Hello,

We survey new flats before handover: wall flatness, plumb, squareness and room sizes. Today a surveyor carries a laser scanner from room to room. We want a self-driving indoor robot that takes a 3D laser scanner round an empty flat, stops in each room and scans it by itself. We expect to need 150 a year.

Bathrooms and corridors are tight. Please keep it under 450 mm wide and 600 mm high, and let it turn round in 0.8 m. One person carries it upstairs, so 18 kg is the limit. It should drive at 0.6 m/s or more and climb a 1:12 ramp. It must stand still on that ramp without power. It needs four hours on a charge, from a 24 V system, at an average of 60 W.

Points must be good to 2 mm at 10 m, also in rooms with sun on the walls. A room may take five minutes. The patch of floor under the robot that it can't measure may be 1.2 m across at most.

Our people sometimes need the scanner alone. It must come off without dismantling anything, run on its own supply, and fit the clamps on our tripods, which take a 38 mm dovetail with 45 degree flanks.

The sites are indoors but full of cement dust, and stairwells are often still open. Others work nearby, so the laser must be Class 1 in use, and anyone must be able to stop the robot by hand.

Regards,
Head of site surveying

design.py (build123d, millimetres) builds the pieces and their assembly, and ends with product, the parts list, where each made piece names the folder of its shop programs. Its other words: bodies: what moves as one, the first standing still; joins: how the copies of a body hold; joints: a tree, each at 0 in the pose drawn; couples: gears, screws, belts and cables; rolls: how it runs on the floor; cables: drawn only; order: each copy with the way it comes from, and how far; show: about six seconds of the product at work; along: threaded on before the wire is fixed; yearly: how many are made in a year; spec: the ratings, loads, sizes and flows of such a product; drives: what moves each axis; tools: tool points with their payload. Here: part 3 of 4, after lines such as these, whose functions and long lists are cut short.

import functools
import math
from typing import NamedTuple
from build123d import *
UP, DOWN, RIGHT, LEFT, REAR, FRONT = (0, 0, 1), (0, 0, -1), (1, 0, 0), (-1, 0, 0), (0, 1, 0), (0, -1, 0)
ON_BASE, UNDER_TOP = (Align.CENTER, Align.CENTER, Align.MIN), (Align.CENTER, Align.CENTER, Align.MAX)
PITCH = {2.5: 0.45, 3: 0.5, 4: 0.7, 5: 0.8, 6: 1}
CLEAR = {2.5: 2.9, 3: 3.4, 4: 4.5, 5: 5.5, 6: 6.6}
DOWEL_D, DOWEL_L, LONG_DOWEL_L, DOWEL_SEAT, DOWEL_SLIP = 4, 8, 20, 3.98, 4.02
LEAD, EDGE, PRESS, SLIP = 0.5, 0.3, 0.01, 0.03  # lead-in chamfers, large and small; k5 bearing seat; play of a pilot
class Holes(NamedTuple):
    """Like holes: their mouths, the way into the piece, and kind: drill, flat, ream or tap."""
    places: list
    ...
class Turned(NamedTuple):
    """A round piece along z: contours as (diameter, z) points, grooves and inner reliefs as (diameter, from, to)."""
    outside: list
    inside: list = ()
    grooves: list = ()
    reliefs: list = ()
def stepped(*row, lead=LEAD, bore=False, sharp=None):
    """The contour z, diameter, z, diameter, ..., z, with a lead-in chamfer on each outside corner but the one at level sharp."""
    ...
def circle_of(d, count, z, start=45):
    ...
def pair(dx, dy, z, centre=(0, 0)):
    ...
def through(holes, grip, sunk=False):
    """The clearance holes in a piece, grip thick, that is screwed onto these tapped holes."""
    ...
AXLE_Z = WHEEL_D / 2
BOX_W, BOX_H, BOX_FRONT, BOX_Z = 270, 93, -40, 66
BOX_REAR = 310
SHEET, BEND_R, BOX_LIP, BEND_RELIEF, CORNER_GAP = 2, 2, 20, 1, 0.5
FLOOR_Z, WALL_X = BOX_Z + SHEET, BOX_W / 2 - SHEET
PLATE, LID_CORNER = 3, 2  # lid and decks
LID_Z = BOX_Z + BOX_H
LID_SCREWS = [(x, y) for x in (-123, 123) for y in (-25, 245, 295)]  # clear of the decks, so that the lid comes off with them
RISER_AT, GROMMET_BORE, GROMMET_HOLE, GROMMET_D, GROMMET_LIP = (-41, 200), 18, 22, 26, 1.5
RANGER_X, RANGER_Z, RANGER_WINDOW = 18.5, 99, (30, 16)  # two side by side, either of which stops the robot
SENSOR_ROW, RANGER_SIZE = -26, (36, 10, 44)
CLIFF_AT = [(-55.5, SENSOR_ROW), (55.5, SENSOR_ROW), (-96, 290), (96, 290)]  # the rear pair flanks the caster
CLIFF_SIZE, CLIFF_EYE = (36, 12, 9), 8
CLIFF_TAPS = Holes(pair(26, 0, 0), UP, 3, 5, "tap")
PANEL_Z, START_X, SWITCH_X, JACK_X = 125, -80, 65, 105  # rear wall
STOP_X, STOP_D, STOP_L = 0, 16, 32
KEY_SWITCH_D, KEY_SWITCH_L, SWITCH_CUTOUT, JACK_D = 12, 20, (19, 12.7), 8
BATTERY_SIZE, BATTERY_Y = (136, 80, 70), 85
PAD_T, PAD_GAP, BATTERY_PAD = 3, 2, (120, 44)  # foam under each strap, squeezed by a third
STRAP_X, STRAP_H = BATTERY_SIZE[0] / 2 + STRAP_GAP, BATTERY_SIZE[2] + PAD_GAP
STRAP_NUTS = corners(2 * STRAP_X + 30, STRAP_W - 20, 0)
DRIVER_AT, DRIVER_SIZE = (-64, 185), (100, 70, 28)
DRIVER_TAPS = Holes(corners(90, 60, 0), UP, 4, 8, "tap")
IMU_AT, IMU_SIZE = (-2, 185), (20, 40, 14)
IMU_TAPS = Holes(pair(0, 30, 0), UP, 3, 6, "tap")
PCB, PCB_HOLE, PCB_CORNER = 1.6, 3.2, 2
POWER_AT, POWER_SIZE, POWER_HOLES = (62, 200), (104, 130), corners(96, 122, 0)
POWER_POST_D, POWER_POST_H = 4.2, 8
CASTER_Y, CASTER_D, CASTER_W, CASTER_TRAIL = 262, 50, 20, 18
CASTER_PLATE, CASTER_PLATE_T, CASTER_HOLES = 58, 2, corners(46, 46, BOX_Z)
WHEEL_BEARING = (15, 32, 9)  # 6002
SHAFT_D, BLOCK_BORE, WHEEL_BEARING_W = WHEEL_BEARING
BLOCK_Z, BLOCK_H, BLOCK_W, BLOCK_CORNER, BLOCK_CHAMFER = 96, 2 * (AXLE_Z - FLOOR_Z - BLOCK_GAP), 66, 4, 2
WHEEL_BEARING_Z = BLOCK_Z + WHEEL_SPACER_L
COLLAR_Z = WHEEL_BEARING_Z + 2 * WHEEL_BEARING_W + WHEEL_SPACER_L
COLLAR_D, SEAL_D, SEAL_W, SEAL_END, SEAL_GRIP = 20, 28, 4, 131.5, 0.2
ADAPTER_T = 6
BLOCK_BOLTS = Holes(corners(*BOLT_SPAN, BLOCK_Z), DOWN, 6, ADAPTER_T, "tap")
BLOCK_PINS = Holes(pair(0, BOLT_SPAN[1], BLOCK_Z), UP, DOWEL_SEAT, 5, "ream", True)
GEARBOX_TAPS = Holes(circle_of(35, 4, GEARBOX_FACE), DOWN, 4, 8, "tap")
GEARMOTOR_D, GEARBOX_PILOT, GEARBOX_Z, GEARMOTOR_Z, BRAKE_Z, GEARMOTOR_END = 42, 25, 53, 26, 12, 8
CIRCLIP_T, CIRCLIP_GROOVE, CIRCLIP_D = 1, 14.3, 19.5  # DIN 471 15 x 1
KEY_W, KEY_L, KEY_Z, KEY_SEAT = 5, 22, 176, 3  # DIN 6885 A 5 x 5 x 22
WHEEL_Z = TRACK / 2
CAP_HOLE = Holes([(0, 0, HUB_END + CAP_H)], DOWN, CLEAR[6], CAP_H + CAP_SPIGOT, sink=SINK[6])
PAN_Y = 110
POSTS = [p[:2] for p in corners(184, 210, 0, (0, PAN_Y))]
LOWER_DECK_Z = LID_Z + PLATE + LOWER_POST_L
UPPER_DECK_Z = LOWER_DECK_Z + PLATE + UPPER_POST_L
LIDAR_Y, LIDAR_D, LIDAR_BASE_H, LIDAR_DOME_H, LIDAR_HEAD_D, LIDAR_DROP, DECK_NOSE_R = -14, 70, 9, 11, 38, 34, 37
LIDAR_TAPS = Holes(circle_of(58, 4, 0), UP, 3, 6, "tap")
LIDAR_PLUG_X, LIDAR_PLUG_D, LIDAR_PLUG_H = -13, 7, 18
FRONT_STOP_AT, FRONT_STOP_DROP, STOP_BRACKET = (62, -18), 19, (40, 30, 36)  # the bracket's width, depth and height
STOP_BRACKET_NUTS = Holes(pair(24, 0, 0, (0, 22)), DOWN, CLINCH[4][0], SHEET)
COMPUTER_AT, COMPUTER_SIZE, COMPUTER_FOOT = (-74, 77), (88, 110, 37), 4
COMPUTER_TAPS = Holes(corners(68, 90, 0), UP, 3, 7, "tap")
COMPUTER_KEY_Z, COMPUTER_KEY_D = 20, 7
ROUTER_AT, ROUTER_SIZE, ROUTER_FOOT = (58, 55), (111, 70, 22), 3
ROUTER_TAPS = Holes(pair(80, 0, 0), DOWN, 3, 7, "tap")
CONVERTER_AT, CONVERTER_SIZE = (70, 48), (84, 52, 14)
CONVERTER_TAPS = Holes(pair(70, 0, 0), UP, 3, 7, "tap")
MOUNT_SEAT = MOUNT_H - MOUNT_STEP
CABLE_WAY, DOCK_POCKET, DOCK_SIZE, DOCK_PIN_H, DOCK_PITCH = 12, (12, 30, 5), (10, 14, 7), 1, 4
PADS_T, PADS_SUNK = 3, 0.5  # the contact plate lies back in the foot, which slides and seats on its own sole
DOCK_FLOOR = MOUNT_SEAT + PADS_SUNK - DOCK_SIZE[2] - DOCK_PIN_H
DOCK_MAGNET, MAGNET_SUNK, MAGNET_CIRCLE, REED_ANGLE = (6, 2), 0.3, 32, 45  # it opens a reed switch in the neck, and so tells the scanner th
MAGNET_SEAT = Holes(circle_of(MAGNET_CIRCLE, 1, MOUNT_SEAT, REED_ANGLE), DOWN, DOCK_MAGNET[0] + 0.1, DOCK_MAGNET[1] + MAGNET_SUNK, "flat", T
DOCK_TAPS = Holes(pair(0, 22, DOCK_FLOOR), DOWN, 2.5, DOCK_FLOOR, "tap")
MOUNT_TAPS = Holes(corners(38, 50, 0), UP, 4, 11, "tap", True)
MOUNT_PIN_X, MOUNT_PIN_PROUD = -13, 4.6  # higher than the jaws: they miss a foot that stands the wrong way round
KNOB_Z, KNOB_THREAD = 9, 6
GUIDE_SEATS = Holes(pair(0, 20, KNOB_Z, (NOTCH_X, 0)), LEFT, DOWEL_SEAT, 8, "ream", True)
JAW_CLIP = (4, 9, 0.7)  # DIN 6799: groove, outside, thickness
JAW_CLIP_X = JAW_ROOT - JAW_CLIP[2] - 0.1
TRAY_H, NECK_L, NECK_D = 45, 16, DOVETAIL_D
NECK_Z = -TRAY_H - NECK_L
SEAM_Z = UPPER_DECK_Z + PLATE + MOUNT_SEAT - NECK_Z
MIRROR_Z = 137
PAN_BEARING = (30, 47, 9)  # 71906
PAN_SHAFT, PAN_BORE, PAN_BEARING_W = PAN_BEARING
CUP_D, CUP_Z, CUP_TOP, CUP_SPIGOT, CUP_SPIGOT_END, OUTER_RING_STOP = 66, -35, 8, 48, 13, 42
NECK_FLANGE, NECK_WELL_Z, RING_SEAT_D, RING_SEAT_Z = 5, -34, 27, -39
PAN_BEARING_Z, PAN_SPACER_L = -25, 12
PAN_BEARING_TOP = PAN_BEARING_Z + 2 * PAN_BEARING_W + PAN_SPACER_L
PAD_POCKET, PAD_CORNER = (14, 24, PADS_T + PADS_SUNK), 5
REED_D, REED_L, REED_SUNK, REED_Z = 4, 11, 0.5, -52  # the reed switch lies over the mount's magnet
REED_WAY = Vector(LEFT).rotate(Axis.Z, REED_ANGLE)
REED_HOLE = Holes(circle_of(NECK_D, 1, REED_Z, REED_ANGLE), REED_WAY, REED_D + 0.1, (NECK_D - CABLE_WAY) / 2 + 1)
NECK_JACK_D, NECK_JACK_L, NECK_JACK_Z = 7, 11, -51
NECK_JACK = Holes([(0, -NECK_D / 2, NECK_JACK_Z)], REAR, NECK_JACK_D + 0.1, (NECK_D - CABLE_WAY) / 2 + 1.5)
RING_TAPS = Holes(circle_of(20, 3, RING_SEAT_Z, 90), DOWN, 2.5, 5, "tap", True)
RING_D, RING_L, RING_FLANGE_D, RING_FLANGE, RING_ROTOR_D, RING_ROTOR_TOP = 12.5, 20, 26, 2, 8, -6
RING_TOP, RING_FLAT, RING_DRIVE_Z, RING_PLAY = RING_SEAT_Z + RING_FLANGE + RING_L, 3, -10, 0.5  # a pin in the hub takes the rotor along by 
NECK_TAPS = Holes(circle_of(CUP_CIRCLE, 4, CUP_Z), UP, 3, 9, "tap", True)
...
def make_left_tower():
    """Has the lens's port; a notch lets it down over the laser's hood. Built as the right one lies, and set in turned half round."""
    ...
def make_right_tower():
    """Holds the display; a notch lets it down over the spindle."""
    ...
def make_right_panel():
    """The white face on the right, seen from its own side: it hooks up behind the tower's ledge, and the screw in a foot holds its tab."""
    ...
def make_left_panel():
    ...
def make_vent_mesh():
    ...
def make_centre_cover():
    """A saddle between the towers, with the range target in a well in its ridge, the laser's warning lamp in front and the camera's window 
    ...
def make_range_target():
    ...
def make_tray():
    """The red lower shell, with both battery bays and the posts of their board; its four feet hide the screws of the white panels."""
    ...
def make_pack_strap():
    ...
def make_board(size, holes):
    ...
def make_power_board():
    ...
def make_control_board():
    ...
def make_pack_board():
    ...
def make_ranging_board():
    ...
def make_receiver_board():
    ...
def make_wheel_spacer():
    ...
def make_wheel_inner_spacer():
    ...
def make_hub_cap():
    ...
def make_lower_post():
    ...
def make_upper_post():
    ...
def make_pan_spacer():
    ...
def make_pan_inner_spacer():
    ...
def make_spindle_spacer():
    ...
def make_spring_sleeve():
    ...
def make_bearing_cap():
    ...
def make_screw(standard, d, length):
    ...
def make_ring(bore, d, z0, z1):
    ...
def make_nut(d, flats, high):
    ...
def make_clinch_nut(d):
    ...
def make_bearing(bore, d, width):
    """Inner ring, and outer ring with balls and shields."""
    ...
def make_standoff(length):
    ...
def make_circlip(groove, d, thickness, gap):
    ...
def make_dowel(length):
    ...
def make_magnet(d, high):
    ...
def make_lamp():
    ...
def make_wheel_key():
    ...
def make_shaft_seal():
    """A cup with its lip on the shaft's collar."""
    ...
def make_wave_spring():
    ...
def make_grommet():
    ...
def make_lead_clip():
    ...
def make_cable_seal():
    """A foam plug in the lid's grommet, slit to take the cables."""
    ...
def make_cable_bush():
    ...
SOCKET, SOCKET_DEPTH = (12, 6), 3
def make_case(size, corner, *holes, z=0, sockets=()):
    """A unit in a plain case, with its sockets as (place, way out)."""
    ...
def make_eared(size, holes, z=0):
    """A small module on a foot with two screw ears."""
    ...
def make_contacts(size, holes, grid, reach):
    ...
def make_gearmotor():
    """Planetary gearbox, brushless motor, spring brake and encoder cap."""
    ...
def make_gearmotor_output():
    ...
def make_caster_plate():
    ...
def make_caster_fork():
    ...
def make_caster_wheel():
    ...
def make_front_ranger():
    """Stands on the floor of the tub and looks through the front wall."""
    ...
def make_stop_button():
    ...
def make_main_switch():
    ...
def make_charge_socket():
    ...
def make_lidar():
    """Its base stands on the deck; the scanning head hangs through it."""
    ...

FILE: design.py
def make_navigation_computer():
    wide, deep, high = COMPUTER_SIZE
    with BuildPart() as computer:
        add(make_case(COMPUTER_SIZE, 4, z=COMPUTER_FOOT))
        with Locations(*COMPUTER_TAPS.places):
            Cylinder(5, COMPUTER_FOOT, align=ON_BASE)
        with Locations((0, 0, COMPUTER_FOOT + high)):  # cooling ribs
            with GridLocations(7, 0, 11, 1):
                Box(3.5, deep - 12, 3, align=UNDER_TOP, mode=Mode.SUBTRACT)
        with Locations((wide / 4, -deep / 2, COMPUTER_KEY_Z + 9), (-wide / 3, -deep / 2, COMPUTER_KEY_Z - 6)):  # USB sockets
            Box(SOCKET[0], 2 * SOCKET_DEPTH, SOCKET[1], mode=Mode.SUBTRACT)
        drill(COMPUTER_TAPS)
    return computer.part


def make_router():
    with BuildPart() as router:
        add(make_case(ROUTER_SIZE, 5, z=-ROUTER_FOOT - ROUTER_SIZE[2]))
        fillet(router.faces().sort_by(Axis.Z)[0].edges(), 2)
        with Locations(*ROUTER_TAPS.places):
            Cylinder(5, ROUTER_FOOT, align=UNDER_TOP)
        drill(ROUTER_TAPS)
    return router.part


def make_slip_ring():
    """Its flange is screwed into the neck; its case rises into the hub, clear of the bore."""
    with BuildPart() as case:
        revolve(half_section(Turned(stepped(RING_SEAT_Z, RING_FLANGE_D, RING_SEAT_Z + RING_FLANGE, RING_D, RING_TOP, lead=EDGE))), Axis.Z)
        drill(through(RING_TAPS, RING_FLANGE), Holes([(0, 0, RING_TOP)], DOWN, RING_ROTOR_D + 0.05, RING_L))
    return case.part


def make_slip_ring_rotor():
    with BuildPart() as rotor:
        revolve(half_section(Turned(stepped(RING_TOP - RING_L + 0.1, RING_ROTOR_D, RING_ROTOR_TOP))), Axis.Z)
        with Locations((RING_FLAT, 0, RING_DRIVE_Z - DOWEL_D)):
            Box(RING_ROTOR_D, RING_ROTOR_D, RING_L, align=(Align.MIN, Align.CENTER, Align.MIN), mode=Mode.SUBTRACT)
    return rotor.part


def make_pan_motor():
    return make_turned(Turned(stepped(-SHEET, PAN_MOTOR_PILOT, 0, PAN_MOTOR_D, PAN_MOTOR_L), grooves=[(PAN_MOTOR_D - 1, PAN_GEARBOX_L, PAN_GEARBOX_L + 1)]),
                       PAN_MOTOR_TAPS, Holes([(0, 0, -SHEET)], UP, PINION_BORE + 0.05, 12))


def make_pan_motor_shaft():
    with BuildPart() as shaft:
        revolve(half_section(Turned(stepped(PINION_Z + LEAD, PINION_BORE - PRESS, FRAME_Z + 9.9, lead=EDGE))), Axis.Z)
        with Locations((-PINION_FLAT, 0, PINION_TOP)):
            Box(PINION_BORE, PINION_BORE, PINION_TOP, align=(Align.MAX, Align.CENTER, Align.MAX), mode=Mode.SUBTRACT)
    return shaft.part


SENSOR_HOLES = Holes(pair(SENSOR_EARS, 0, EAR), DOWN, CLEAR[2.5], EAR)
READ_HEAD_HOLES = Holes(pair(READ_HEAD_EARS, 0, -EAR), UP, CLEAR[2.5], EAR)
DOCK_HOLES = Holes([(x, y, EAR) for x, y, _ in DOCK_TAPS.places], DOWN, CLEAR[2.5], EAR)
TRAY_PINS_HOLES = Holes(pair(0, TRAY_PINS_EARS, EAR), DOWN, CLEAR[2.5], EAR)


def make_camera():
    with BuildPart() as camera:
        add(make_eared(CAMERA_SIZE, SENSOR_HOLES))
        with Locations(Plane((0, CAMERA_SIZE[1] / 2, CAMERA_Z - FRAME_TOP), z_dir=REAR)):
            Cylinder(CAMERA_LENS[0] / 2, CAMERA_LENS[1], align=ON_BASE)
    return camera.part


def make_mirror():
    with BuildPart() as glass:
        Cylinder(MIRROR_D / 2 - 0.3, 2 * MIRROR_D)
        with Locations(slant(0)):
            Box(2 * MIRROR_D, 2 * MIRROR_D, MIRROR_T, align=UNDER_TOP, mode=Mode.INTERSECT)
    return glass.part


def make_mirror_encoder():
    """Two opposed read heads in a dust cap, which the motor cap's pilot centres."""
    with BuildPart() as encoder:
        revolve(ring(0, ENCODER_D, MOTOR_CAP_END, MOTOR_CAP_END + ENCODER_H), Axis.Z)
        with BuildSketch(Plane.XY.offset(MOTOR_CAP_END)):
            SlotCenterPoint((0, 0), ENCODER_TAPS.places[0][:2], 7)
        extrude(amount=ENCODER_WALL)
        revolve(ring(0, ENCODER_D - 2 * ENCODER_WALL, MOTOR_CAP_END, MOTOR_CAP_END + ENCODER_H - ENCODER_WALL), Axis.Z, mode=Mode.SUBTRACT)
        with Locations(*pair(ENCODER_D - 12, 0, TAIL_END - 2)):
            Box(9, 8, 3, align=ON_BASE)
        drill(through(ENCODER_TAPS, ENCODER_WALL))
    return encoder.part


def make_code_disc():
    top = TAIL_END - 2.5
    return make_turned(Turned(stepped(DISC_Z, 2 * TAIL_D, top - 1, CODE_DISC_D, top, lead=0), [(TAIL_D + PRESS, DISC_Z), (TAIL_D + PRESS, top)]))


def make_lens():
    """With a flat land for its retainer and a bore for the laser. Its frosted rim, outside the rotor's aperture, scatters the range
    target's echo onto the detector, and a stronger ring round the bore focuses what lies nearer than 1.3 m."""
    with BuildPart() as lens:
        with BuildSketch(Plane.XZ):
            with BuildLine():
                vertex, land = (LASER_D / 2 + 0.05, LENS_Z - LENS_SAG), (LENS_CLEAR / 2, LENS_Z)
                Polyline(land, (LENS_D / 2, LENS_Z), (LENS_D / 2, LENS_Z + LENS_EDGE), (vertex[0], LENS_Z + LENS_EDGE), vertex)
                TangentArc(vertex, land, tangent=(1, 0.1))
            make_face()
        revolve(axis=Axis.Z)
    return lens.part


def make_scanner_computer():
    """A processor board with its finned heat sink."""
    with BuildPart() as computer:
        add(make_board(CARD_SIZE, CARD_HOLES))
        with Locations((0, 0, PCB)):
            Box(*SINK_SIZE, align=ON_BASE)
        with Locations((0, 0, PCB + 4)):
            with GridLocations(0, 4, 1, 7):
                Box(SINK_SIZE[0], 2.5, SINK_SIZE[2], align=ON_BASE, mode=Mode.SUBTRACT)
        drill(FAN_TAPS)
    return computer.part


def make_fan():
    with BuildPart() as fan:
        with BuildSketch():
            RectangleRounded(FAN_W, FAN_W, 3)
            Circle(FAN_W / 2 - 1.5, mode=Mode.SUBTRACT)
            Circle(FAN_W / 4)
            with PolarLocations(FAN_W / 3, 7):
                Rectangle(FAN_W / 3 - 1, 2)
            with GridLocations(FAN_PITCH, FAN_PITCH, 2, 2):
                Circle(CLEAR[3] / 2, mode=Mode.SUBTRACT)
        extrude(amount=FAN_T)
    return fan.part


def make_display():
    with BuildPart() as display:
        with BuildSketch():
            RectangleRounded(*DISPLAY_GLASS, 2)
        extrude(amount=DISPLAY_GLASS_T)
        Box(*DISPLAY_BODY, align=UNDER_TOP)
    return display.part


def make_power_key():
    return make_turned(Turned([(KEY_SWITCH_D - 2, -KEY_SWITCH_L), (KEY_SWITCH_D - 2, -13), (KEY_SWITCH_D, -13), (KEY_SWITCH_D, 0), (KEY_SWITCH_D + 3, 0), (KEY_SWITCH_D + 3, 0.8),
                               (KEY_SWITCH_D, 1.8), (KEY_SWITCH_D - 3, 1.8), (KEY_SWITCH_D - 3, 2.3)]))


# ---------------------------------------------------------------- Where everything lies
HERE = Location()
HEAD = Pos(0, PAN_Y, SEAM_Z)
HALF_TURN = Rot(0, 0, 180)
MIRROR_AXIS, LENS_AXIS = (HEAD * Pos(0, 0, MIRROR_Z) * turn * Rot(0, 90, 0) for turn in (HERE, HALF_TURN))
CASTER_PLACE = Pos(0, CASTER_Y, 0)
PINION_PLACE = HEAD * Pos(PINION_X, 0, 0) * Rot(0, 0, 180 / PINION_TEETH)
PAN_MOTOR_PLACE = HEAD * Pos(PINION_X, 0, FRAME_Z)
READ_HEAD_PLACES = [HEAD * turn * Pos(0, READ_HEAD_Y, FRAME_Z) for turn in (HERE, HALF_TURN)]
DOCK_PLACE, TRAY_PINS_PLACE = MOUNT_PLACE * Pos(0, 0, DOCK_FLOOR), HEAD * Pos(TRAY_PINS_X, 0, FRAME_Z) * Rot(180, 0, 0)
KNOB_PLACE, NECK_JACK_PLACE = MOUNT_PLACE * Pos(0, 0, KNOB_Z) * Rot(0, 90, 0), HEAD * Pos(NECK_JACK.places[0]) * Rot(90, 0, 0)
REED_PLACE = HEAD * Plane(REED_HOLE.places[0], z_dir=REED_WAY).offset(REED_SUNK).location
PACK_BOARD_PLACE, LAMP_PLACE = HEAD * Pos(PACK_BOARD_X, 0, PACK_BOARD_Z), HEAD * LAMP_PLANE.offset(-LAMP_DEPTH - 1).location
CAMERA_PLACE, TILT_PLACE = (HEAD * Pos(0, y, FRAME_TOP) for y in (SENSOR_Y, -SENSOR_Y))
POWER_PLACE = Pos(*POWER_AT, BOX_Z + POWER_POST_H)
KEY_PLACE, ANTENNA_PLACE = HEAD * KEY_PLANE.location, HEAD * ANTENNA_PLANE.location
EXIT_PLACE = MIRROR_AXIS * Rot(-90, 0, 0)
RECEIVER_PLACE = LENS_AXIS * Pos(0, 0, TUBE_END + PCB) * Rot(180, 0, 0)
PANEL_TURNS = (HEAD, HEAD * HALF_TURN)
VENT_PLACES = [turn * Pos(x - VENT_X, 0, 0) * VENT_PLANE.location for x in (VENT_X, -VENT_X) for turn in PANEL_TURNS]


def card(side, x):
    """A board that stands x off a cheek, with its parts facing outward."""
    return HEAD * Plane((side * (CHEEK_OUT + x), 0, CARD_Z), x_dir=(0, side, 0), z_dir=(side, 0, 0)).location


def rear_wall(x, inside=False):
    return Plane((x, BOX_REAR - SHEET * inside, PANEL_Z), x_dir=RIGHT, z_dir=FRONT if inside else REAR).location


def stop_panel(inside=False):
    return STOP_BRACKET_PLACE * Plane((0, SHEET * inside, -FRONT_STOP_DROP), x_dir=RIGHT, z_dir=REAR if inside else FRONT).location


CONTROL_PLACE, RANGING_PLACE, PROCESSOR_PLACE = card(1, SHORT_POST), card(-1, LONG_POST), card(1, SHORT_POST + PCB + LONG_POST)


def seats(holes, grip, *places):
    """Where the heads of screws lie that go into these holes through grip."""
    way = Vector(holes.way)
    return [place * Plane(Vector(p) - way * grip, z_dir=-way).location for place in places or [HERE] for p in holes.places]


def at(points, z, way, grip=0, *places):
    return seats(Holes([(p[0], p[1], z) for p in points], way, 0, 0), grip, *places)


SCREWS = {  # standard, thread, length, seats
    "Gearbox screw": ("ISO10642", 4, 12, seats(GEARBOX_TAPS, ADAPTER_T, *AXLE_PLACES)),
    "Block bolt": ("ISO7380", 6, 45, seats(BLOCK_BOLTS, BOX_W / 2 - BLOCK_Z, *AXLE_PLACES)),
    "Wheel screw": ("ISO10642", 6, 20, seats(CAP_HOLE, 0, *AXLE_PLACES)),
    "Caster screw": ("ISO7380", 5, 8, seats(Holes(CASTER_HOLES, UP, 5, 0), CASTER_PLATE_T, CASTER_PLACE)),
    "Strap screw": ("ISO7380", 4, 8, at(STRAP_NUTS, 0, UP, SHEET, BATTERY_PLACE)),
    "Driver screw": ("ISO7380", 4, 8, seats(DRIVER_TAPS, SHEET, DRIVER_PLACE)),
    "Floor screw": ("ISO7380", 3, 6, seats(IMU_TAPS, SHEET, IMU_PLACE) + seats(CLIFF_TAPS, SHEET, *CLIFF_PLACES, *RANGER_PLACES)),
    "Power board screw": ("ISO7380", 3, 6, at(POWER_HOLES, PCB, DOWN, 0, POWER_PLACE)),
    "Lid screw": ("ISO10642", 3, 8, at(LID_SCREWS, LID_Z, DOWN, PLATE)),
    "Lower post screw": ("ISO7380", 5, 12, at(POSTS, LID_Z, UP)),
    "Upper post screw": ("ISO7380", 5, 12, at(POSTS, UPPER_TOP, DOWN)),
    "Deck screw": ("ISO7380", 3, 8, seats(LIDAR_TAPS, PLATE, LIDAR_PLACE) + seats(COMPUTER_TAPS, PLATE, COMPUTER_PLACE) + seats(CONVERTER_TAPS, PLATE, CONVERTER_PLACE)),
    "Router screw": ("ISO7380", 3, 8, seats(ROUTER_TAPS, PLATE, ROUTER_PLACE)),
    "Bracket screw": ("ISO7380", 4, 8, seats(STOP_BRACKET_NUTS, PLATE, STOP_BRACKET_PLACE)),
    "Mount screw": ("ISO7380", 4, 12, seats(MOUNT_TAPS, PLATE, MOUNT_PLACE)),
    "Dock screw": ("ISO4762", 2.5, 10, seats(DOCK_HOLES, 0, DOCK_PLACE)),
    "Slip ring screw": ("ISO4762", 2.5, 6, seats(RING_TAPS, RING_FLANGE, HEAD)),
    "Neck screw": ("ISO10642", 3, 12, seats(NECK_TAPS, NECK_FLANGE, HEAD)),
    "Gear screw": ("ISO10642", 3, 16, seats(GEAR_TAPS, GEAR_END - CUP_TOP, HEAD)),
    "Pan motor screw": ("ISO4762", 2.5, 6, seats(PAN_MOTOR_TAPS, SHEET, PAN_MOTOR_PLACE)),
    "Pinion set screw": ("ISO4026", 3, 4, seats(PINION_TAP, 0, PINION_PLACE)),
    "Plate screw": ("ISO7380", 3, 6, seats(PLATE_TAPS, SHEET, HEAD)),
    "Read head screw": ("ISO4762", 2.5, 10, seats(READ_HEAD_HOLES, 0, *READ_HEAD_PLACES)),
    "Scale cover screw": ("ISO10642", 3, 12, seats(SHIELD_TAPS, FRAME_Z - SHIELD_Z, HEAD)),
    "Tray pins screw": ("ISO4762", 2.5, 10, seats(TRAY_PINS_HOLES, 0, TRAY_PINS_PLACE)),
    "Sensor screw": ("ISO4762", 2.5, 10, seats(SENSOR_HOLES, 0, CAMERA_PLACE, TILT_PLACE)),
    "Frame bolt": ("ISO4762", 4, 16, seats(HUB_TAPS, FRAME_BASE, HEAD)),
    "Cover screw": ("TAPPING", 2.9, 19, seats(CHEEK_HOLES[1][2], 0, *PANEL_TURNS)),
    "Sleeve screw": ("ISO10642", 3, 10, seats(SLEEVE_TAPS, CARRIER_DISC, MIRROR_AXIS)),
    "Rotor set screw": ("ISO4026", 4, 10, [seat for taps in CARRIER_TAPS for seat in seats(taps, NOSE_FLAT + 10 - MIRROR_D / 2, MIRROR_AXIS)]),
    "Motor cap screw": ("ISO4762", 2.5, 10, seats(HOUSING_TAPS, MOTOR_CAP_T, MIRROR_AXIS)),
    "Encoder screw": ("ISO4762", 2.5, 6, seats(ENCODER_TAPS, ENCODER_WALL, MIRROR_AXIS)),
    "Flange screw": ("ISO4762", 4, 16, seats(FLANGE_TAPS, FLANGE_T, MIRROR_AXIS, LENS_AXIS)),
    "Receiver screw": ("ISO4762", 2.5, 6, seats(RECEIVER_TAPS, PCB, LENS_AXIS)),
    "Card screw": ("ISO7380", 3, 6, at(CARD_HOLES, PCB, DOWN, 0, PROCESSOR_PLACE, RANGING_PLACE)),
    "Fan screw": ("ISO7380", 3, 16, seats(FAN_TAPS, FAN_T, PROCESSOR_PLACE)),
    "Tower screw": ("ISO4762", 3, 8, seats(LUG_TAPS[1], LUG_GRIP, *PANEL_TURNS)),
    "Pack strap screw": ("TAPPING", 2.9, 9.5, at(PACK_POSTS, PACK_STRAP_Z, DOWN, PACK_STRAP[2], HEAD)),
    "Pack board screw": ("TAPPING", 2.9, 9.5, at(PACK_BOARD_HOLES, PCB, DOWN, 0, PACK_BOARD_PLACE)),
    "Tray screw": ("ISO4762", 3, 8, seats(TRAY_TAPS, COLUMN_CAP, HEAD)),
    "Foot screw": ("ISO4762", 3, 8, at(FEET, 0, UP, COLUMN_CAP, HEAD)),
}


def screws(name):
    *size, places = SCREWS[name]
    return [place * make_screw(*size) for place in places]


def each(places, piece):
    return [place * piece for place in places]


def stacked(places, levels):
    return [place * Pos(0, 0, z) for place in places for z in levels]

DOWELS = ([HEAD * Pos(RING_FLAT + RING_PLAY, 0, RING_DRIVE_Z) * Rot(0, 90, 0), HEAD * Pos(HUB_PIN.places[0]) * Pos(0, 0, -4.5)]
          + [place * Pos(p) * Pos(0, 0, -3.5) for place in AXLE_PLACES for p in BLOCK_PINS.places])
LONG_DOWELS = ([MOUNT_PLACE * Pos(MOUNT_PIN_X, 0, MOUNT_SEAT + MOUNT_PIN_PROUD - LONG_DOWEL_L)]
               + [MOUNT_PLACE * Pos(x - GUIDE_SEATS.depth + 0.5, y, z) * Rot(0, 90, 0) for x, y, z in GUIDE_SEATS.places])
WHEEL_BEARINGS = stacked(AXLE_PLACES, (WHEEL_BEARING_Z, COLLAR_Z - WHEEL_BEARING_W))
PAN_BEARINGS = stacked([HEAD], (PAN_BEARING_Z, PAN_BEARING_TOP - PAN_BEARING_W))
SPINDLE_BEARINGS = stacked([MIRROR_AXIS], (SPINDLE_BEARING_Z, REAR_BEARING_Z))
BATTERY_SOCKETS = [((28, BATTERY_SIZE[1] / 2, 55), REAR)]
DRIVER_SOCKETS = [((x, y, DRIVER_SIZE[2]), UP) for x, y in ((-30, -25), (0, -25), (35, -5), (35, 15))]

# Sockets on the boards, in each board's own plane; True: on its back
POWER_PORTS = {"battery": (-34, -53), "switch": (4, -36), "driver": (4, -13), "deck": (42, -40), "charge": (-44, 10), "left brake": (-22, 30), "right brake": (-10, 30),
               "stop": (-34, 58), "start": (-22, 58), "bus": (-11, 58), "link": (12, 58), "inertial": (28, 58),
               "left edge": (8, -59), "right edge": (22, -59), "left ranger": (-6, -59), "right ranger": (36, -59), "front stop": (-44, -25), "left rear edge": (-22, 48), "right rear edge": (40, 48)}
CONTROL_PORTS = {"ring": (-31, -11), "tilt": (-41.5, -2), "ranging": (36, 5), "pan motor": (-38, 11), "tray": (0, -25), "rear head": (41.5, -14),
                 "front head": (-41.5, -14), "mirror encoder": (-16, 24), "mirror motor": (0, 24), "computer": (-18, -24)}
RANGING_PORTS = {"control": (-17, -5), "lamp": (24, 9), "receiver": (0, 23), "echo": (14, 23), "laser": (-16, 23)}
RECEIVER_PORTS = {"ranging": (9, 0, True), "echo": (-4, -9, True)}
PACK_PORTS = {"right pack": (-2, -16), "left pack": (-2, 16), "key": (26, 0), "frame": (TRAY_PINS_X - PACK_BOARD_X, 0)}


def plug(place, port, *lifts):
    """The way of a lead out of a board's socket: the socket, then points square above it."""
    x, y, back = (*port, False)[:3]
    return [(place * Pos(x, y, -lift if back else PCB + lift)).position for lift in (0, *lifts)]


def lead(body, d, *points, finish="black rubber"):
    """A cable along these corners, each bent at a little over three diameters."""
    points, way = [Vector(p) for p in points], []
    legs = [(b - a).normalized() for a, b in zip(points, points[1:])]
    for corner, before, after in zip(points[1:], legs, legs[1:]):
        cut = 3.3 * d * math.tan(math.radians(before.get_angle(after)) / 2)
        way += [(corner - before * cut, before), (corner + after * cut, after)]
    way = [(points[0], legs[0]), *way, (points[-1], legs[-1])]
    return {"d": d, "finish": finish, "through": [[body, [round(v, 2) for v in p], [round(v, 3) for v in along]] for p, along in way]}


def in_head(*points):
    return [(HEAD * Pos(p)).position for p in points]


def power(name, lift):
    return plug(POWER_PLACE, POWER_PORTS[name], lift)


def control(name, lift):
    return plug(CONTROL_PLACE, CONTROL_PORTS[name], lift)[::-1]


def ranging(name, lift):
    return plug(RANGING_PLACE, RANGING_PORTS[name], lift)[::-1]


def pack(name, lift):
    return plug(PACK_BOARD_PLACE, PACK_PORTS[name], lift)[::-1]


def round_edge(end, x, inner, outer):
    """The way to a socket on a card's outer face: through the cheek's window at y = inner, along behind the card at x, and round its edge at y = outer."""
    lift = end[0] - HEAD.position
    return in_head((x, inner, lift.Z), (x, outer, lift.Z), (lift.X, outer, lift.Z)) + end


def socket(place, sockets, k, lift):
    at, way = sockets[k]
    return [(place * Pos(Vector(at) + Vector(way) * (SOCKET_DEPTH + n))).position for n in (lift, 0)]


# Supply rails
#   24 V main: battery 25.2 V 14 Ah -> 10 A fuse -> main switch, 9 A peak, on 1.5 mm2.
#     The charge socket reaches the battery through a 3 A fuse and a blocking diode; while a charger is plugged in, the drives can't be started.
#   24 V drive: main -> two relays in series -> wheel driver, 4.2 A rated, 6.5 A at most. The first holds itself once the start button is pressed;
#     the second closes when the driver is pre-charged. The controller reads both at each start, and so finds a welded contact.
#   24 V safe: first relay -> 1 A fuse -> both stop buttons in series -> both wheel brakes, 0.2 A each, and a signal to the scanner, without which its motors and its laser have no supply.
#     Off the carrier, the neck's reed switch gives that signal; the mount's magnet holds it open, whether the dock is live or dead.
#     Either button's other contact drops both relays, as do the watchdog and the stop key of the operator's tablet. Only the start button brings them back.
#   24 V deck: main -> 5 A fuse -> converter, 3 A. It gives 12 V 2 A to computer, router and lidar, and 24 V 2 A to the dock's pins in the mount.
#   24 V control: main -> 1 A fuse -> start button, and 5 V 0.7 A and 3.3 V 0.1 A on the power board: controller, inertial sensor, four edge sensors, two front rangers.
#   12 to 24 V scanner, 3.5 A peak, through diodes from whichever is highest: the dock or the neck's socket, over the slip ring, or either pack.
#     Each pack has its own 4 A fuse and 0.6 A charger, with thermistor and timer. The pack board rides in the tray and meets spring pins under the frame: no lead crosses the seam.
#     5 V 1 A and 3.3 V, which the power key starts and the controller holds: encoders, tilt sensor, ranging, and the switches of computer and motors.
# Drivers and inputs
#   Wheel motors with their encoders: wheel driver, channels 1 and 2, on CAN from the power board. It slows at 1 m/s2.
#   Wheel brakes: power board. Their springs give 2.2 N m a wheel, four times what a 1:12 ramp asks, and stop the robot from 0.75 m/s within 0.15 m.
#   Each front ranger sees the floor in both tyres' tracks from 0.2 to 0.5 m ahead; they measure in turn. A drop there, or a ranger blinded by dust, cuts the drives and puts the brakes on. The front edge sensors check them.
#     The rear pair leads caster and tyres when the robot turns on the spot or backs, at 0.1 m/s.
#   Lidar and router: navigation computer. The scanner's data goes to the router by WLAN.
#   Pan motor and mirror motor, limited by shunt and comparator to 1 A and 2.5 A, both pan read heads, mirror encoder, tilt sensor, power key: control board.
#     Its scan guard, which needs no controller, gives the laser its supply only once the mirror has turned at over 1200 rpm for a second.
#   Laser, warning lamp and receiver board: ranging board, a phase meter at 150 MHz. Camera, display, fan, antenna: scanner computer.
# Each lead ends in a keyed plug
CABLES = [
    lead("chassis", 5, *power("battery", 47.4), *socket(BATTERY_PLACE, BATTERY_SOCKETS, 0, 1)[1:], finish="red rubber"),
    lead("chassis", 5, *power("switch", 49.4), (SWITCH_X, BOX_REAR - 17, PANEL_Z), finish="red rubber"),
    lead("chassis", 3, (JACK_X, BOX_REAR - 13, PANEL_Z), (JACK_X, 275, PANEL_Z), (90, 235, 110), *power("charge", 34.4)[::-1], finish="red rubber"),
    lead("chassis", 5, *power("driver", 42), *socket(DRIVER_PLACE, DRIVER_SOCKETS, 2, 20), finish="red rubber"),
    lead("chassis", 3, *power("bus", 36), (-29, 225, 112), *socket(DRIVER_PLACE, DRIVER_SOCKETS, 3, 13)),
    lead("chassis", 4, *power("stop", 49.4), (STOP_X, 258, PANEL_Z), (STOP_X, BOX_REAR - STOP_L, PANEL_Z), finish="yellow rubber"),
    lead("chassis", 3.5, *power("front stop", 51.4), (-40, 194, 127), (-40, 194, 244), (-14, 130, 244), (-14, 10, 244), (FRONT_STOP_AT[0] - STOP_D / 2 + 1, 10, 244), finish="yellow rubber"),
    lead("chassis", 2.5, *power("start", 61.4), (-50, 258, 137), (START_X, 258, PANEL_Z), (START_X, BOX_REAR - KEY_SWITCH_L, PANEL_Z)),
    lead("chassis", 2.5, *power("inertial", 24.4), (70, 203, 100), (IMU_AT[0], 200, 100), (IMU_AT[0], 200, FLOOR_Z + IMU_SIZE[2])),
    *[lead("chassis", 5, *socket(DRIVER_PLACE, DRIVER_SOCKETS, k, 48)[::-1], (x, 0, 147), (x, 0, AXLE_Z + GEARMOTOR_D / 2)) for k, x in enumerate((-35, 35))],
    *[lead("chassis", 2, *power(f"{side} brake", 77.4), (x, 0, 153), (x, 0, AXLE_Z + GEARMOTOR_D / 2)) for side, x in (("left", -19), ("right", 19))],
    lead("chassis", 2.5, *power("left edge", 42), (80, 124, 118), (80, 30, 118), (CLIFF_AT[0][0], 25, 118), (CLIFF_AT[0][0], -28, 118), (CLIFF_AT[0][0], -28, FLOOR_Z + CLIFF_SIZE[2])),
    lead("chassis", 2.5, *power("right edge", 48), (86, 20, 124), (CLIFF_AT[1][0], -28, 124), (CLIFF_AT[1][0], -28, FLOOR_Z + CLIFF_SIZE[2])),
    lead("chassis", 2.5, *power("left rear edge", 20), (0, 248, 96), (*CLIFF_AT[2], 96), (*CLIFF_AT[2], FLOOR_Z + CLIFF_SIZE[2])),
    lead("chassis", 2.5, *power("right rear edge", 20), (*CLIFF_AT[3], 96), (*CLIFF_AT[3], FLOOR_Z + CLIFF_SIZE[2])),
    lead("chassis", 2.5, *power("right ranger", 55), (98, 20, 131), (RANGER_X, -31, 131), (RANGER_X, -31, FLOOR_Z + RANGER_SIZE[2])),
    lead("chassis", 2.5, *power("left ranger", 61.4), (104, 138, 137), (104, 20, 137), (-RANGER_X, -31, 137), (-RANGER_X, -31, FLOOR_Z + RANGER_SIZE[2])),
    lead("chassis", 7, *power("deck", 58), (-36.5, 200, 133.6), (-36.5, 200, 244), (50, 135, 234), (50, 105, 227), (50, 74, 227)),
    lead("chassis", 5, *power("link", 64), (-10, 240, 140), (-46, 200, 140), (-46, 200, 240), (-46, 132, 240)),
    lead("chassis", 3.5, (35, 74, 226), (35, 95, 224), (20, 135, 223), (-70, 165, 226), (-70, 132, 230)),
    lead("chassis", 4, (112, 36, 229), (140, 36, 229), (140, 112, 226), (100, 118, 249), (100, 90, 249)),
    lead("chassis", 4, (15, 90, 253), (15, 155, 253), (-95, 160, 253), (-95, 132, 253), finish="blue rubber"),
    lead("chassis", 3, (LIDAR_PLUG_X, LIDAR_Y + LIDAR_PLUG_D / 2, 254), (LIDAR_PLUG_X, 60, 254), (-30, 60, 254)),
    lead("chassis", 3.5, (-52, 25, 249), (-52, 8, 249), (-70, -3, 223), (-34, -12, 224)),
    lead("chassis", 4, (75, 74, 227), (75, PAN_Y, 238), (0, PAN_Y, 240), DOCK_PLACE.position),
    lead("chassis", 2.5, *in_head((0, 1, NECK_Z + PAD_POCKET[2]), (0, 1, RING_SEAT_Z))),
    lead("chassis", 1.5, *in_head((0, NECK_JACK_L - NECK_D / 2, NECK_JACK_Z), (0, -2, NECK_JACK_Z), (0, -2, RING_SEAT_Z))),
    lead("chassis", 1.2, (REED_PLACE * Pos(0, 0, REED_L)).position, *in_head(*[circle_of(6.5, 1, z, REED_ANGLE)[0] for z in (REED_Z, RING_SEAT_Z)])),
    lead("head", 4, *in_head((0, 0, RING_ROTOR_TOP), (0, 0, 55)), *round_edge(control("ring", 20), 47, -8, -58)),
    lead("head", 2, *in_head((0, -SENSOR_Y, FRAME_TOP + TILT_SIZE[2]), (0, -SENSOR_Y, 64)), *round_edge(control("tilt", 14), 47, -12, -55)),
    lead("head", 3, *round_edge(control("ranging", 16), 47, 18, 57)[::-1], *round_edge(ranging("control", 14), -60, 18, 42), finish="grey rubber"),
    lead("head", 3, *in_head((PINION_X + PAN_MOTOR_D / 2, 0, 77)), *round_edge(control("pan motor", 16), 47, -10, -58)),
    lead("head", 2.5, *in_head((0, SENSOR_Y, FRAME_TOP + CAMERA_SIZE[2]), (0, SENSOR_Y, 80), (20, 15, 80), (47, 15, 82), (47, 54, 82), (79.4, 54, 82), (79.4, CARD_SIZE[0] / 2, 82))),
    lead("head", PACK_LEAD_D, *in_head((84, -PACK_SIZE[1] / 2, -20), (84, -48, -20), (84, -48, 25.6)), *pack("right pack", 20), finish="red rubber"),
    lead("head", PACK_LEAD_D, *in_head((PACK_SIZE[0] / 2 - PACK_X, 14, -30), (-44, 14, -30), (-28, CLIP_Y, CLIP_Z), (32, CLIP_Y, CLIP_Z), (48, 48, -16), (84, 48, -16), (84, 48, 25.6)),
         *pack("left pack", 20), finish="red rubber"),
    lead("head", 1.5, (KEY_PLACE * Pos(0, 0, -KEY_SWITCH_L)).position, *in_head((111, 0, KEY_SWITCH_Z + 1.5), (111, 34, KEY_SWITCH_Z + 1.5), (111, 34, 19)), *pack("key", 13.4)),
    *[lead("head", 2.5, *in_head((TRAY_PINS_X + TRAY_PINS_SIZE[0] / 2, y, 17), (73.6, y, 17)), *[p + Vector(0, y, 0) for p in control("tray", 20)], finish=colour)
      for y, colour in ((-4, "red rubber"), (2, "black rubber"))],
    *[lead("head", 1.5, *in_head((0, s * (READ_HEAD_Y + READ_HEAD_SIZE[1] / 2), 22), (0, s * 41.5, 22), (69.6, s * 41.5, 22)), *control(f"{side} head", 16)) for side, s in (("rear", 1), ("front", -1))],
    lead("head", 2.5, *in_head((LEAD_NOTCH_Z, 0, MIRROR_Z - STATOR_D / 2), (LEAD_NOTCH_Z, 0, 107), (72, 0, 107)), *control("mirror motor", 18.4)),
    lead("head", 2, *in_head((105, 0, MIRROR_Z - ENCODER_D / 2), (105, 0, 105), (67.6, -16, 105)), *control("mirror encoder", 14)),
    lead("head", 3, *control("computer", LONG_POST), finish="grey rubber"),
    lead("head", 1.5, *in_head((99, FAN_W / 2, CARD_Z), (99, 30, CARD_Z), (80.2, 30, CARD_Z))),
    lead("head", 2.5, *in_head((127.4, -26, 78), (80.2, -26, 78)), finish="grey rubber"),
    lead("head", 1.2, (ANTENNA_PLACE * Pos(0, 0, ANTENNA_SIZE[2])).position, *in_head((60, *ANTENNA_AT), (92, 30, 96), (92, 29, 76), (80.2, 29, 76))),
    lead("head", 3, *plug(RECEIVER_PLACE, RECEIVER_PORTS["ranging"], 20), *ranging("receiver", 51), finish="grey rubber"),
    lead("head", 1.2, *plug(RECEIVER_PLACE, RECEIVER_PORTS["echo"], 8), *ranging("echo", 39)),
    lead("head", 1.5, *in_head((-LASER_Z - LASER_L, 0, MIRROR_Z), (-59, 0, MIRROR_Z), (-59, 0, 103), (-81.6, 16, 103)), *ranging("laser", 13)),
    lead("head", 1.5, *[(LAMP_PLACE * Pos(0, 0, z)).position for z in (-4, -9.5)], *round_edge(ranging("lamp", 11), -60, -18, -41)),
]

if __name__ == "__main__":
    assembly = Compound(children=[
        Pos(0, 0, BOX_Z) * make_chassis_tub(),  # Chassis tub-1
        Pos(0, 0, LID_Z) * make_chassis_lid(),  # Chassis lid-1
        *each(at(LID_SCREWS, LID_Z - SHEET, UP), make_clinch_nut(3)),  # Lid nut
        *each(at(CASTER_NUTS, FLOOR_Z, DOWN), make_clinch_nut(5)),  # Caster nut
        *each(at(STRAP_NUTS, SHEET, DOWN, 0, BATTERY_PLACE), make_clinch_nut(4)),  # Strap nut
        *each(at(POWER_POSTS, BOX_Z, DOWN), make_ring(3, POWER_POST_D, 0, POWER_POST_H)),  # Clinch standoff
        *each(RANGER_PLACES, make_front_ranger()),  # Front ranger
        *each(CLIFF_PLACES, make_case(CLIFF_SIZE, 2, CLIFF_TAPS)),  # Edge sensor
        IMU_PLACE * make_case(IMU_SIZE, 3, IMU_TAPS),  # Inertial sensor-1
        BATTERY_PLACE * make_case(BATTERY_SIZE, 6, sockets=BATTERY_SOCKETS),  # Battery-1
        BATTERY_PLACE * make_battery_strap(),  # Battery strap-1
        BATTERY_PLACE * Pos(0, 0, STRAP_H - PAD_T) * make_case((*BATTERY_PAD, PAD_T), 1),  # Battery pad-1
        DRIVER_PLACE * make_case(DRIVER_SIZE, 3, DRIVER_TAPS, sockets=DRIVER_SOCKETS),  # Wheel driver-1
        POWER_PLACE * make_power_board(),  # Power board-1
        *each([rear_wall(STOP_X), stop_panel()], make_stop_button()),  # Stop button
        *each([rear_wall(STOP_X, True), stop_panel(True)], make_nut(STOP_D, 19, 4)),  # Stop button nut
        rear_wall(START_X) * make_power_key(),  # Start button-1
        rear_wall(START_X, True) * make_nut(KEY_SWITCH_D, 18, 6),  # Start button nut-1
        rear_wall(SWITCH_X) * make_main_switch(),  # Main switch-1
        rear_wall(JACK_X) * make_charge_socket(),  # Charge socket-1
        rear_wall(JACK_X, True) * make_nut(JACK_D, 13, 4),  # Socket nut-1
        CASTER_PLACE * make_caster_plate(),  # Caster plate-1
        CASTER_PLACE * make_caster_fork(),  # Caster fork-1
        CASTER_PLACE * Pos(0, CASTER_TRAIL, CASTER_D / 2) * Rot(0, 90, 0) * make_caster_wheel(),  # Caster wheel-1
        *each(AXLE_PLACES, make_bearing_block()),  # Bearing block
        *each(AXLE_PLACES, make_gearbox_adapter()),  # Gearbox adapter
        *each(AXLE_PLACES, make_gearmotor()),  # Wheel motor
        *each(AXLE_PLACES, make_gearmotor_output()),  # Wheel motor shaft
        *each(WHEEL_BEARINGS, make_bearing(*WHEEL_BEARING)[0]),  # Wheel bearing inner
        *each(WHEEL_BEARINGS, make_bearing(*WHEEL_BEARING)[1]),  # Wheel bearing outer
        *each(stacked(AXLE_PLACES, [BLOCK_Z]), make_wheel_spacer()),  # Wheel spacer
        *each(stacked(AXLE_PLACES, [WHEEL_BEARING_Z + WHEEL_BEARING_W]), make_wheel_inner_spacer()),  # Wheel inner spacer
        *each(stacked(AXLE_PLACES, [SEAL_END - SEAL_W]), make_shaft_seal()),  # Shaft seal
        *each(AXLE_PLACES, make_wheel_shaft()),  # Wheel shaft
        *each(stacked(AXLE_PLACES, [WHEEL_BEARING_Z - CIRCLIP_T]), make_circlip(CIRCLIP_GROOVE, CIRCLIP_D, CIRCLIP_T, 2)),  # Circlip
        *each([place * Pos(SHAFT_D / 2 - KEY_SEAT, 0, KEY_Z) for place in AXLE_PLACES], make_wheel_key()),  # Wheel key
        *each(stacked(AXLE_PLACES, [WHEEL_Z]), make_wheel_rim()),  # Wheel rim
        *each(stacked(AXLE_PLACES, [WHEEL_Z]), make_tyre()),  # Tyre
        *each(AXLE_PLACES, make_hub_cap()),  # Hub cap
        *each(at(POSTS, LID_Z + PLATE, DOWN), make_lower_post()),  # Lower post
        *each(at(POSTS, LOWER_TOP, DOWN), make_upper_post()),  # Upper post
        Pos(0, 0, LOWER_DECK_Z) * make_lower_deck(),  # Lower deck-1
        Pos(0, 0, UPPER_DECK_Z) * make_upper_deck(),  # Upper deck-1
        STOP_BRACKET_PLACE * make_stop_bracket(),  # Stop bracket-1
        *each(at(STOP_BRACKET_NUTS.places, -SHEET, UP, 0, STOP_BRACKET_PLACE), make_clinch_nut(4)),  # Bracket nut
        *each(stacked([Pos(*RISER_AT)], (LID_Z, LOWER_DECK_Z)), make_grommet()),  # Grommet
        Pos(*RISER_AT, LID_Z) * make_cable_seal(),  # Cable seal-1
        Pos(0, PAN_Y, UPPER_DECK_Z) * make_cable_bush(),  # Cable bush-1
        LIDAR_PLACE * make_lidar(),  # Lidar-1
        LIDAR_PLACE * Pos(LIDAR_PLUG_X, 0, LIDAR_BASE_H + LIDAR_DOME_H) * make_ring(0, LIDAR_PLUG_D, 0, LIDAR_PLUG_H),  # Lidar plug-1
        COMPUTER_PLACE * make_navigation_computer(),  # Navigation computer-1
        COMPUTER_PLACE * Pos(0, -COMPUTER_SIZE[1] / 2, COMPUTER_KEY_Z) * Rot(90, 0, 0) * make_ring(0, COMPUTER_KEY_D, 0, 2),  # Computer key-1
        ROUTER_PLACE * make_router(),  # Router-1
        CONVERTER_PLACE * make_case(CONVERTER_SIZE, 3, CONVERTER_TAPS),  # Converter-1
        MOUNT_PLACE * make_scanner_mount(),  # Scanner mount-1
        MOUNT_PLACE * make_clamp_jaw(),  # Clamp jaw-1
        KNOB_PLACE * make_clamp_knob(),  # Clamp knob-1
        KNOB_PLACE * Pos(0, 0, JAW_CLIP_X) * make_circlip(*JAW_CLIP, 3.3),  # Jaw clip-1
        DOCK_PLACE * make_contacts(DOCK_SIZE, DOCK_HOLES, (1, 3), DOCK_PIN_H),  # Dock pins-1
        MOUNT_PLACE * Pos(MAGNET_SEAT.places[0]) * Pos(0, 0, -MAGNET_SEAT.depth) * make_magnet(*DOCK_MAGNET),  # Dock magnet-1
        *each(LONG_DOWELS, make_dowel(LONG_DOWEL_L)),  # Long dowel
        *each(DOWELS, make_dowel(DOWEL_L)),  # Dowel
        HEAD * make_neck(),  # Neck-1
        HEAD * make_case((PAD_POCKET[0] - 0.1, PAD_POCKET[1] - 0.1, PADS_T), PAD_CORNER, z=NECK_Z + PADS_SUNK),  # Dock pads-1
        REED_PLACE * make_ring(0, REED_D, 0, REED_L),  # Reed switch-1
        NECK_JACK_PLACE * make_turned(Turned(stepped(-NECK_JACK_L, NECK_JACK_D, 0, lead=EDGE)), Holes([(0, 0, 0)], DOWN, 3.6, 8)),  # Neck socket-1
        HEAD * make_pan_cup(),  # Pan cup-1
        *each(PAN_BEARINGS, make_bearing(*PAN_BEARING)[0]),  # Pan bearing inner
        *each(PAN_BEARINGS, make_bearing(*PAN_BEARING)[1]),  # Pan bearing outer
        HEAD * Pos(0, 0, PAN_BEARING_Z + PAN_BEARING_W) * make_pan_spacer(),  # Pan spacer-1
        HEAD * Pos(0, 0, PAN_BEARING_Z + PAN_BEARING_W) * make_pan_inner_spacer(),  # Pan inner spacer-1
        HEAD * make_pan_gear(),  # Pan gear-1
        HEAD * make_ring(SCALE_BORE, SCALE_D, SCALE_Z, GEAR_END),  # Pan scale-1
        HEAD * make_slip_ring(),  # Slip ring-1
        HEAD * make_slip_ring_rotor(),  # Slip ring rotor-1
        HEAD * make_pan_hub(),  # Pan hub-1
        HEAD * Pos(0, 0, PAN_BEARING_Z - LOCKNUT_H) * make_pan_locknut(),  # Pan locknut-1
        HEAD * make_u_frame(),  # U frame-1
        PAN_MOTOR_PLACE * Pos(0, 0, -SHEET) * make_motor_plate(),  # Motor plate-1
        PAN_MOTOR_PLACE * make_pan_motor(),  # Pan motor-1
        PINION_PLACE * make_pan_motor_shaft(),  # Pan motor shaft-1
        PINION_PLACE * make_pan_pinion(),  # Pan pinion-1
        *each(READ_HEAD_PLACES, make_eared(READ_HEAD_SIZE, READ_HEAD_HOLES, -READ_HEAD_SIZE[2])),  # Pan read head
        HEAD * make_scale_cover(),  # Scale cover-1
        TRAY_PINS_PLACE * make_contacts(TRAY_PINS_SIZE, TRAY_PINS_HOLES, TRAY_PINS_GRID, FRAME_Z - TRAY_PINS_SIZE[2] - PACK_BOARD_Z - PCB),  # Tray pins-1
        TILT_PLACE * make_eared(TILT_SIZE, SENSOR_HOLES),  # Tilt sensor-1
        CAMERA_PLACE * make_camera(),  # Camera-1
        MIRROR_AXIS * make_spindle_housing(),  # Spindle housing-1
        *each(SPINDLE_BEARINGS, make_bearing(*SPINDLE_BEARING)[0]),  # Spindle bearing inner
        *each(SPINDLE_BEARINGS, make_bearing(*SPINDLE_BEARING)[1]),  # Spindle bearing outer
        *each(stacked(SPINDLE_BEARINGS, [SPINDLE_BEARING_W]), make_spindle_spacer()),  # Spindle spacer
        MIRROR_AXIS * Pos(0, 0, WAVE_Z) * make_wave_spring(),  # Wave spring-1
        SPINDLE_BEARINGS[0] * Pos(0, 0, SPINDLE_BEARING_W) * make_spring_sleeve(),  # Spring sleeve-1
        MIRROR_AXIS * make_bearing_cap(),  # Bearing cap-1
        MIRROR_AXIS * make_ring(STATOR_BORE, STATOR_D - 0.05, STATOR_Z, STATOR_END),  # Mirror stator-1
        MIRROR_AXIS * make_ring(SPINDLE_D + 0.05, MAGNET_D, MAGNET_Z, NUT_Z),  # Mirror motor rotor-1
        MIRROR_AXIS * Pos(0, 0, NUT_Z) * make_nut(SPINDLE_D, 16, 5),  # Spindle nut-1
        MIRROR_AXIS * make_motor_cap(),  # Motor cap-1
        MIRROR_AXIS * make_mirror_encoder(),  # Mirror encoder-1
        MIRROR_AXIS * make_code_disc(),  # Code disc-1

        MIRROR_AXIS * make_spindle(),  # Spindle-1
        MIRROR_AXIS * make_mirror_carrier(),  # Mirror carrier-1
        MIRROR_AXIS * make_mirror(),  # Mirror-1
        MIRROR_AXIS * make_rotor_sleeve(),  # Rotor sleeve-1
        *each([EXIT_PLACE * Pos(0, 0, PORT_SEAT), MIRROR_AXIS * Pos(0, 0, END_SEAT - PORT_T)], make_ring(BEAM_TUBE + TUBE_PLAY, PORT_D, 0, PORT_T)),  # Rotor window
        MIRROR_AXIS * make_beam_elbow(),  # Beam elbow-1
        EXIT_PLACE * make_exit_tube(),  # Exit tube-1
        EXIT_PLACE * EXIT_PANE_PLANE.location * make_ring(0, EXIT_PANE_D, 0, EXIT_PANE_T),  # Exit window-1
        LENS_AXIS * make_lens_tube(),  # Lens tube-1
        LENS_AXIS * make_lens(),  # Lens-1
        LENS_AXIS * make_ring(LENS_CLEAR, RETAINER_D, LENS_Z - RETAINER_L, LENS_Z),  # Lens retainer-1
        LENS_AXIS * make_ring(0, LASER_D, LASER_Z, LASER_Z + LASER_L),  # Laser-1
        LENS_AXIS * make_ring(0, FILTER_D, FILTER_Z, FILTER_Z + FILTER_T),  # Filter-1
        LENS_AXIS * make_laser_hood(),  # Laser hood-1
        LENS_AXIS * make_ring(*LENS_SEAL),  # Lens seal-1
        RECEIVER_PLACE * make_receiver_board(),  # Receiver board-1
        *each(at(CARD_HOLES, 0, DOWN, 0, card(1, 0)), make_standoff(SHORT_POST)),  # Short standoff
        *each(at(CARD_HOLES, 0, DOWN, 0, card(1, SHORT_POST + PCB), card(-1, 0)), make_standoff(LONG_POST)),  # Long standoff
        CONTROL_PLACE * make_control_board(),  # Control board-1
        RANGING_PLACE * make_ranging_board(),  # Ranging board-1
        PROCESSOR_PLACE * make_scanner_computer(),  # Scanner computer-1
        PROCESSOR_PLACE * Pos(0, 0, PCB + SINK_SIZE[2]) * make_fan(),  # Fan-1
        HEAD * make_centre_cover(),  # Centre cover-1
        HEAD * Pos(0, 0, TARGET_Z - TARGET_T) * make_range_target(),  # Range target-1
        HEAD * CAMERA_PLANE.location * make_ring(0, CAMERA_PANE, -TARGET_T, 0),  # Camera window-1
        LAMP_PLACE * make_lamp(),  # Laser lamp-1
        HEAD * HALF_TURN * make_left_tower(),  # Left tower-1
        HEAD * make_right_tower(),  # Right tower-1
        HEAD * DISPLAY_PLANE.location * make_display(),  # Display-1
        ANTENNA_PLACE * make_case(ANTENNA_SIZE, 1),  # Antenna-1
        *each(PANEL_TURNS, make_right_panel()),  # Right panel
        *each(PANEL_TURNS, make_left_panel()),  # Left panel
        *each(stacked(VENT_PLACES, [-VENT_T]), make_vent_mesh()),  # Vent mesh
        *each(stacked(VENT_PLACES, [-VENT_T - FOAM_POCKET[2]]), make_case((FOAM_POCKET[0] + FOAM_GRIP, FOAM_POCKET[1] + FOAM_GRIP, FOAM_POCKET[2]), 0.5)),  # Vent filter
        *each(stacked(seats(VENT_MAGNET_SEATS, 0, *VENT_PLACES), [-VENT_MAGNET[1]]), make_magnet(*VENT_MAGNET)),  # Vent magnet
        *each(at([FEET[k] for k in (3, 1, 2, 0)], 0, UP, 0, HEAD), make_ring(3, INSERT_D, -INSERT_L, 0)),  # Insert
        HEAD * make_tray(),  # Tray-1
        HEAD * Pos(0, 0, WALL - TRAY_H) * make_ring(NECK_D - FELT_GRIP, FELT_D, 0, FELT_T),  # Neck seal-1
        *each([HEAD * Pos(x, CLIP_Y, WALL - TRAY_H) for x in CLIP_XS], make_lead_clip()),  # Lead clip
        PACK_BOARD_PLACE * make_pack_board(),  # Pack board-1
        *each([turn * Pos(PACK_X, 0, WALL - TRAY_H) for turn in PANEL_TURNS], make_case(PACK_SIZE, 8)),  # Scanner pack
        *each([turn * Pos(PACK_X, 0, PACK_STRAP_Z) for turn in PANEL_TURNS], make_pack_strap()),  # Pack strap
        *each([turn * Pos(PACK_X, 0, PACK_STRAP_Z - PAD_T) for turn in PANEL_TURNS], make_case((*PACK_PAD, PAD_T), 1)),  # Pack pad
        KEY_PLACE * make_power_key(),  # Power key-1
        KEY_PLACE * Pos(0, 0, -WALL - 6) * make_nut(KEY_SWITCH_D, 18, 6),  # Power key nut-1
        *screws("Gearbox screw"),  # Gearbox screw
        *screws("Block bolt"),  # Block bolt
        *screws("Wheel screw"),  # Wheel screw
        *screws("Caster screw"),  # Caster screw
        *screws("Strap screw"),  # Strap screw
        *screws("Driver screw"),  # Driver screw
        *screws("Floor screw"),  # Floor screw
        *screws("Power board screw"),  # Power board screw
        *screws("Lid screw"),  # Lid screw
        *screws("Lower post screw"),  # Lower post screw
        *screws("Upper post screw"),  # Upper post screw
        *screws("Deck screw"),  # Deck screw
        *screws("Router screw"),  # Router screw
        *screws("Bracket screw"),  # Bracket screw
        *screws("Mount screw"),  # Mount screw
        *screws("Dock screw"),  # Dock screw
        *screws("Slip ring screw"),  # Slip ring screw
        *screws("Neck screw"),  # Neck screw
        *screws("Gear screw"),  # Gear screw
        *screws("Pan motor screw"),  # Pan motor screw
        *screws("Pinion set screw"),  # Pinion set screw
        *screws("Plate screw"),  # Plate screw
        *screws("Read head screw"),  # Read head screw
        *screws("Scale cover screw"),  # Scale cover screw
        *screws("Tray pins screw"),  # Tray pins screw
        *screws("Sensor screw"),  # Sensor screw
        *screws("Frame bolt"),  # Frame bolt
        *screws("Cover screw"),  # Cover screw
        *screws("Sleeve screw"),  # Sleeve screw
        *screws("Rotor set screw"),  # Rotor set screw
        *screws("Motor cap screw"),  # Motor cap screw
        *screws("Encoder screw"),  # Encoder screw
        *screws("Flange screw"),  # Flange screw
        *screws("Receiver screw"),  # Receiver screw
        *screws("Card screw"),  # Card screw
        *screws("Fan screw"),  # Fan screw
        *screws("Tower screw"),  # Tower screw
        *screws("Pack strap screw"),  # Pack strap screw
        *screws("Pack board screw"),  # Pack board screw
        *screws("Tray screw"),  # Tray screw
        *screws("Foot screw"),  # Foot screw
    ])


def threads(*patterns, male=False, pitch=None):
    return [{"male": male, "d": h.d, "pitch": pitch or PITCH[h.d], "from": list(p), "to": list(Vector(p) + Vector(h.way) * h.depth)} for h in patterns for p in h.places]


def thread(d, pitch, z0, z1, male):
    return [{"male": male, "d": d, "pitch": pitch, "from": [0, 0, z0], "to": [0, 0, z1]}]


def made(name, material, finish, **more):
    return {name: {"folder": name.lower().replace(" ", "_"), "material": material, "finish": finish, **more}}


def bought(name, what, finish=None, grams=None, **more):
    return {name: {"bought": what, **({"finish": finish} if finish else {}), **({"grams": grams} if grams else {}), **more}}


def copies(name, first=1, last=None):
    """The names of a piece's copies from first to last; of a screw, all that are left."""
    return [f"{name}-{k}" for k in range(first, (last or (len(SCREWS[name][3]) if name in SCREWS else first)) + 1)]


def put(names, way=None, travel=40):
    names = [name if name[0] == "@" or name[-1].isdigit() else name + "-1" for name in ([names] if isinstance(names, str) else names)]
    return {"put": names} | ({"from": list(way), "travel": travel} if way else {})


def drive_in(name, first=1, last=None):
    """One step for each direction from which these screws go in."""
    length, places, ways = *SCREWS[name][2:], {}
    for copy, place in zip(copies(name, first, last), places[first - 1:]):
        ways.setdefault(tuple(round(v, 4) + 0.0 for v in place.z_axis.direction), []).append(copy)
    return [put(names, way, length + 5) for way, names in ways.items()]


def group(name, *steps):
    return {"group": name, "steps": list(steps)}


def bearing(name, k):
    return [f"{name} bearing inner-{k}", f"{name} bearing outer-{k}"]


def wheel_drive(k):
    """The bearings are pressed onto the shaft and slide with it into the block, which goes through the side wall; the gearmotor then slides onto the shaft."""
    side = 2 * k - 3
    inward = (-side, 0, 0)
    return [group(f"shaft {k}", put(f"Wheel shaft-{k}"), put(bearing("Wheel", 2 * k), inward), put(f"Wheel inner spacer-{k}", inward), put(bearing("Wheel", 2 * k - 1), inward), put(f"Circlip-{k}", inward)),
            group(f"axle {k}", put(f"Bearing block-{k}"), put(copies("Dowel", 2 * k + 1, 2 * k + 2), inward, 10), put(f"Shaft seal-{k}", inward), put(f"@shaft {k}", inward, 100),
                  put(f"Wheel spacer-{k}", inward)),
            {"put": [f"@axle {k}"], "path": [[-side * 80, 0, 0], [0, 0, 110]]}]


def wheel_motor(k):
    side = 2 * k - 3
    return [group(f"motor {k}", put([f"Wheel motor-{k}", f"Wheel motor shaft-{k}"]), put(f"Gearbox adapter-{k}", (side, 0, 0)), *drive_in("Gearbox screw", 4 * k - 3, 4 * k)),
            {"put": [f"@motor {k}"], "path": [[-side * 14, 0, 0], [0, 0, 110]]}, *drive_in("Block bolt", 4 * k - 3, 4 * k)]
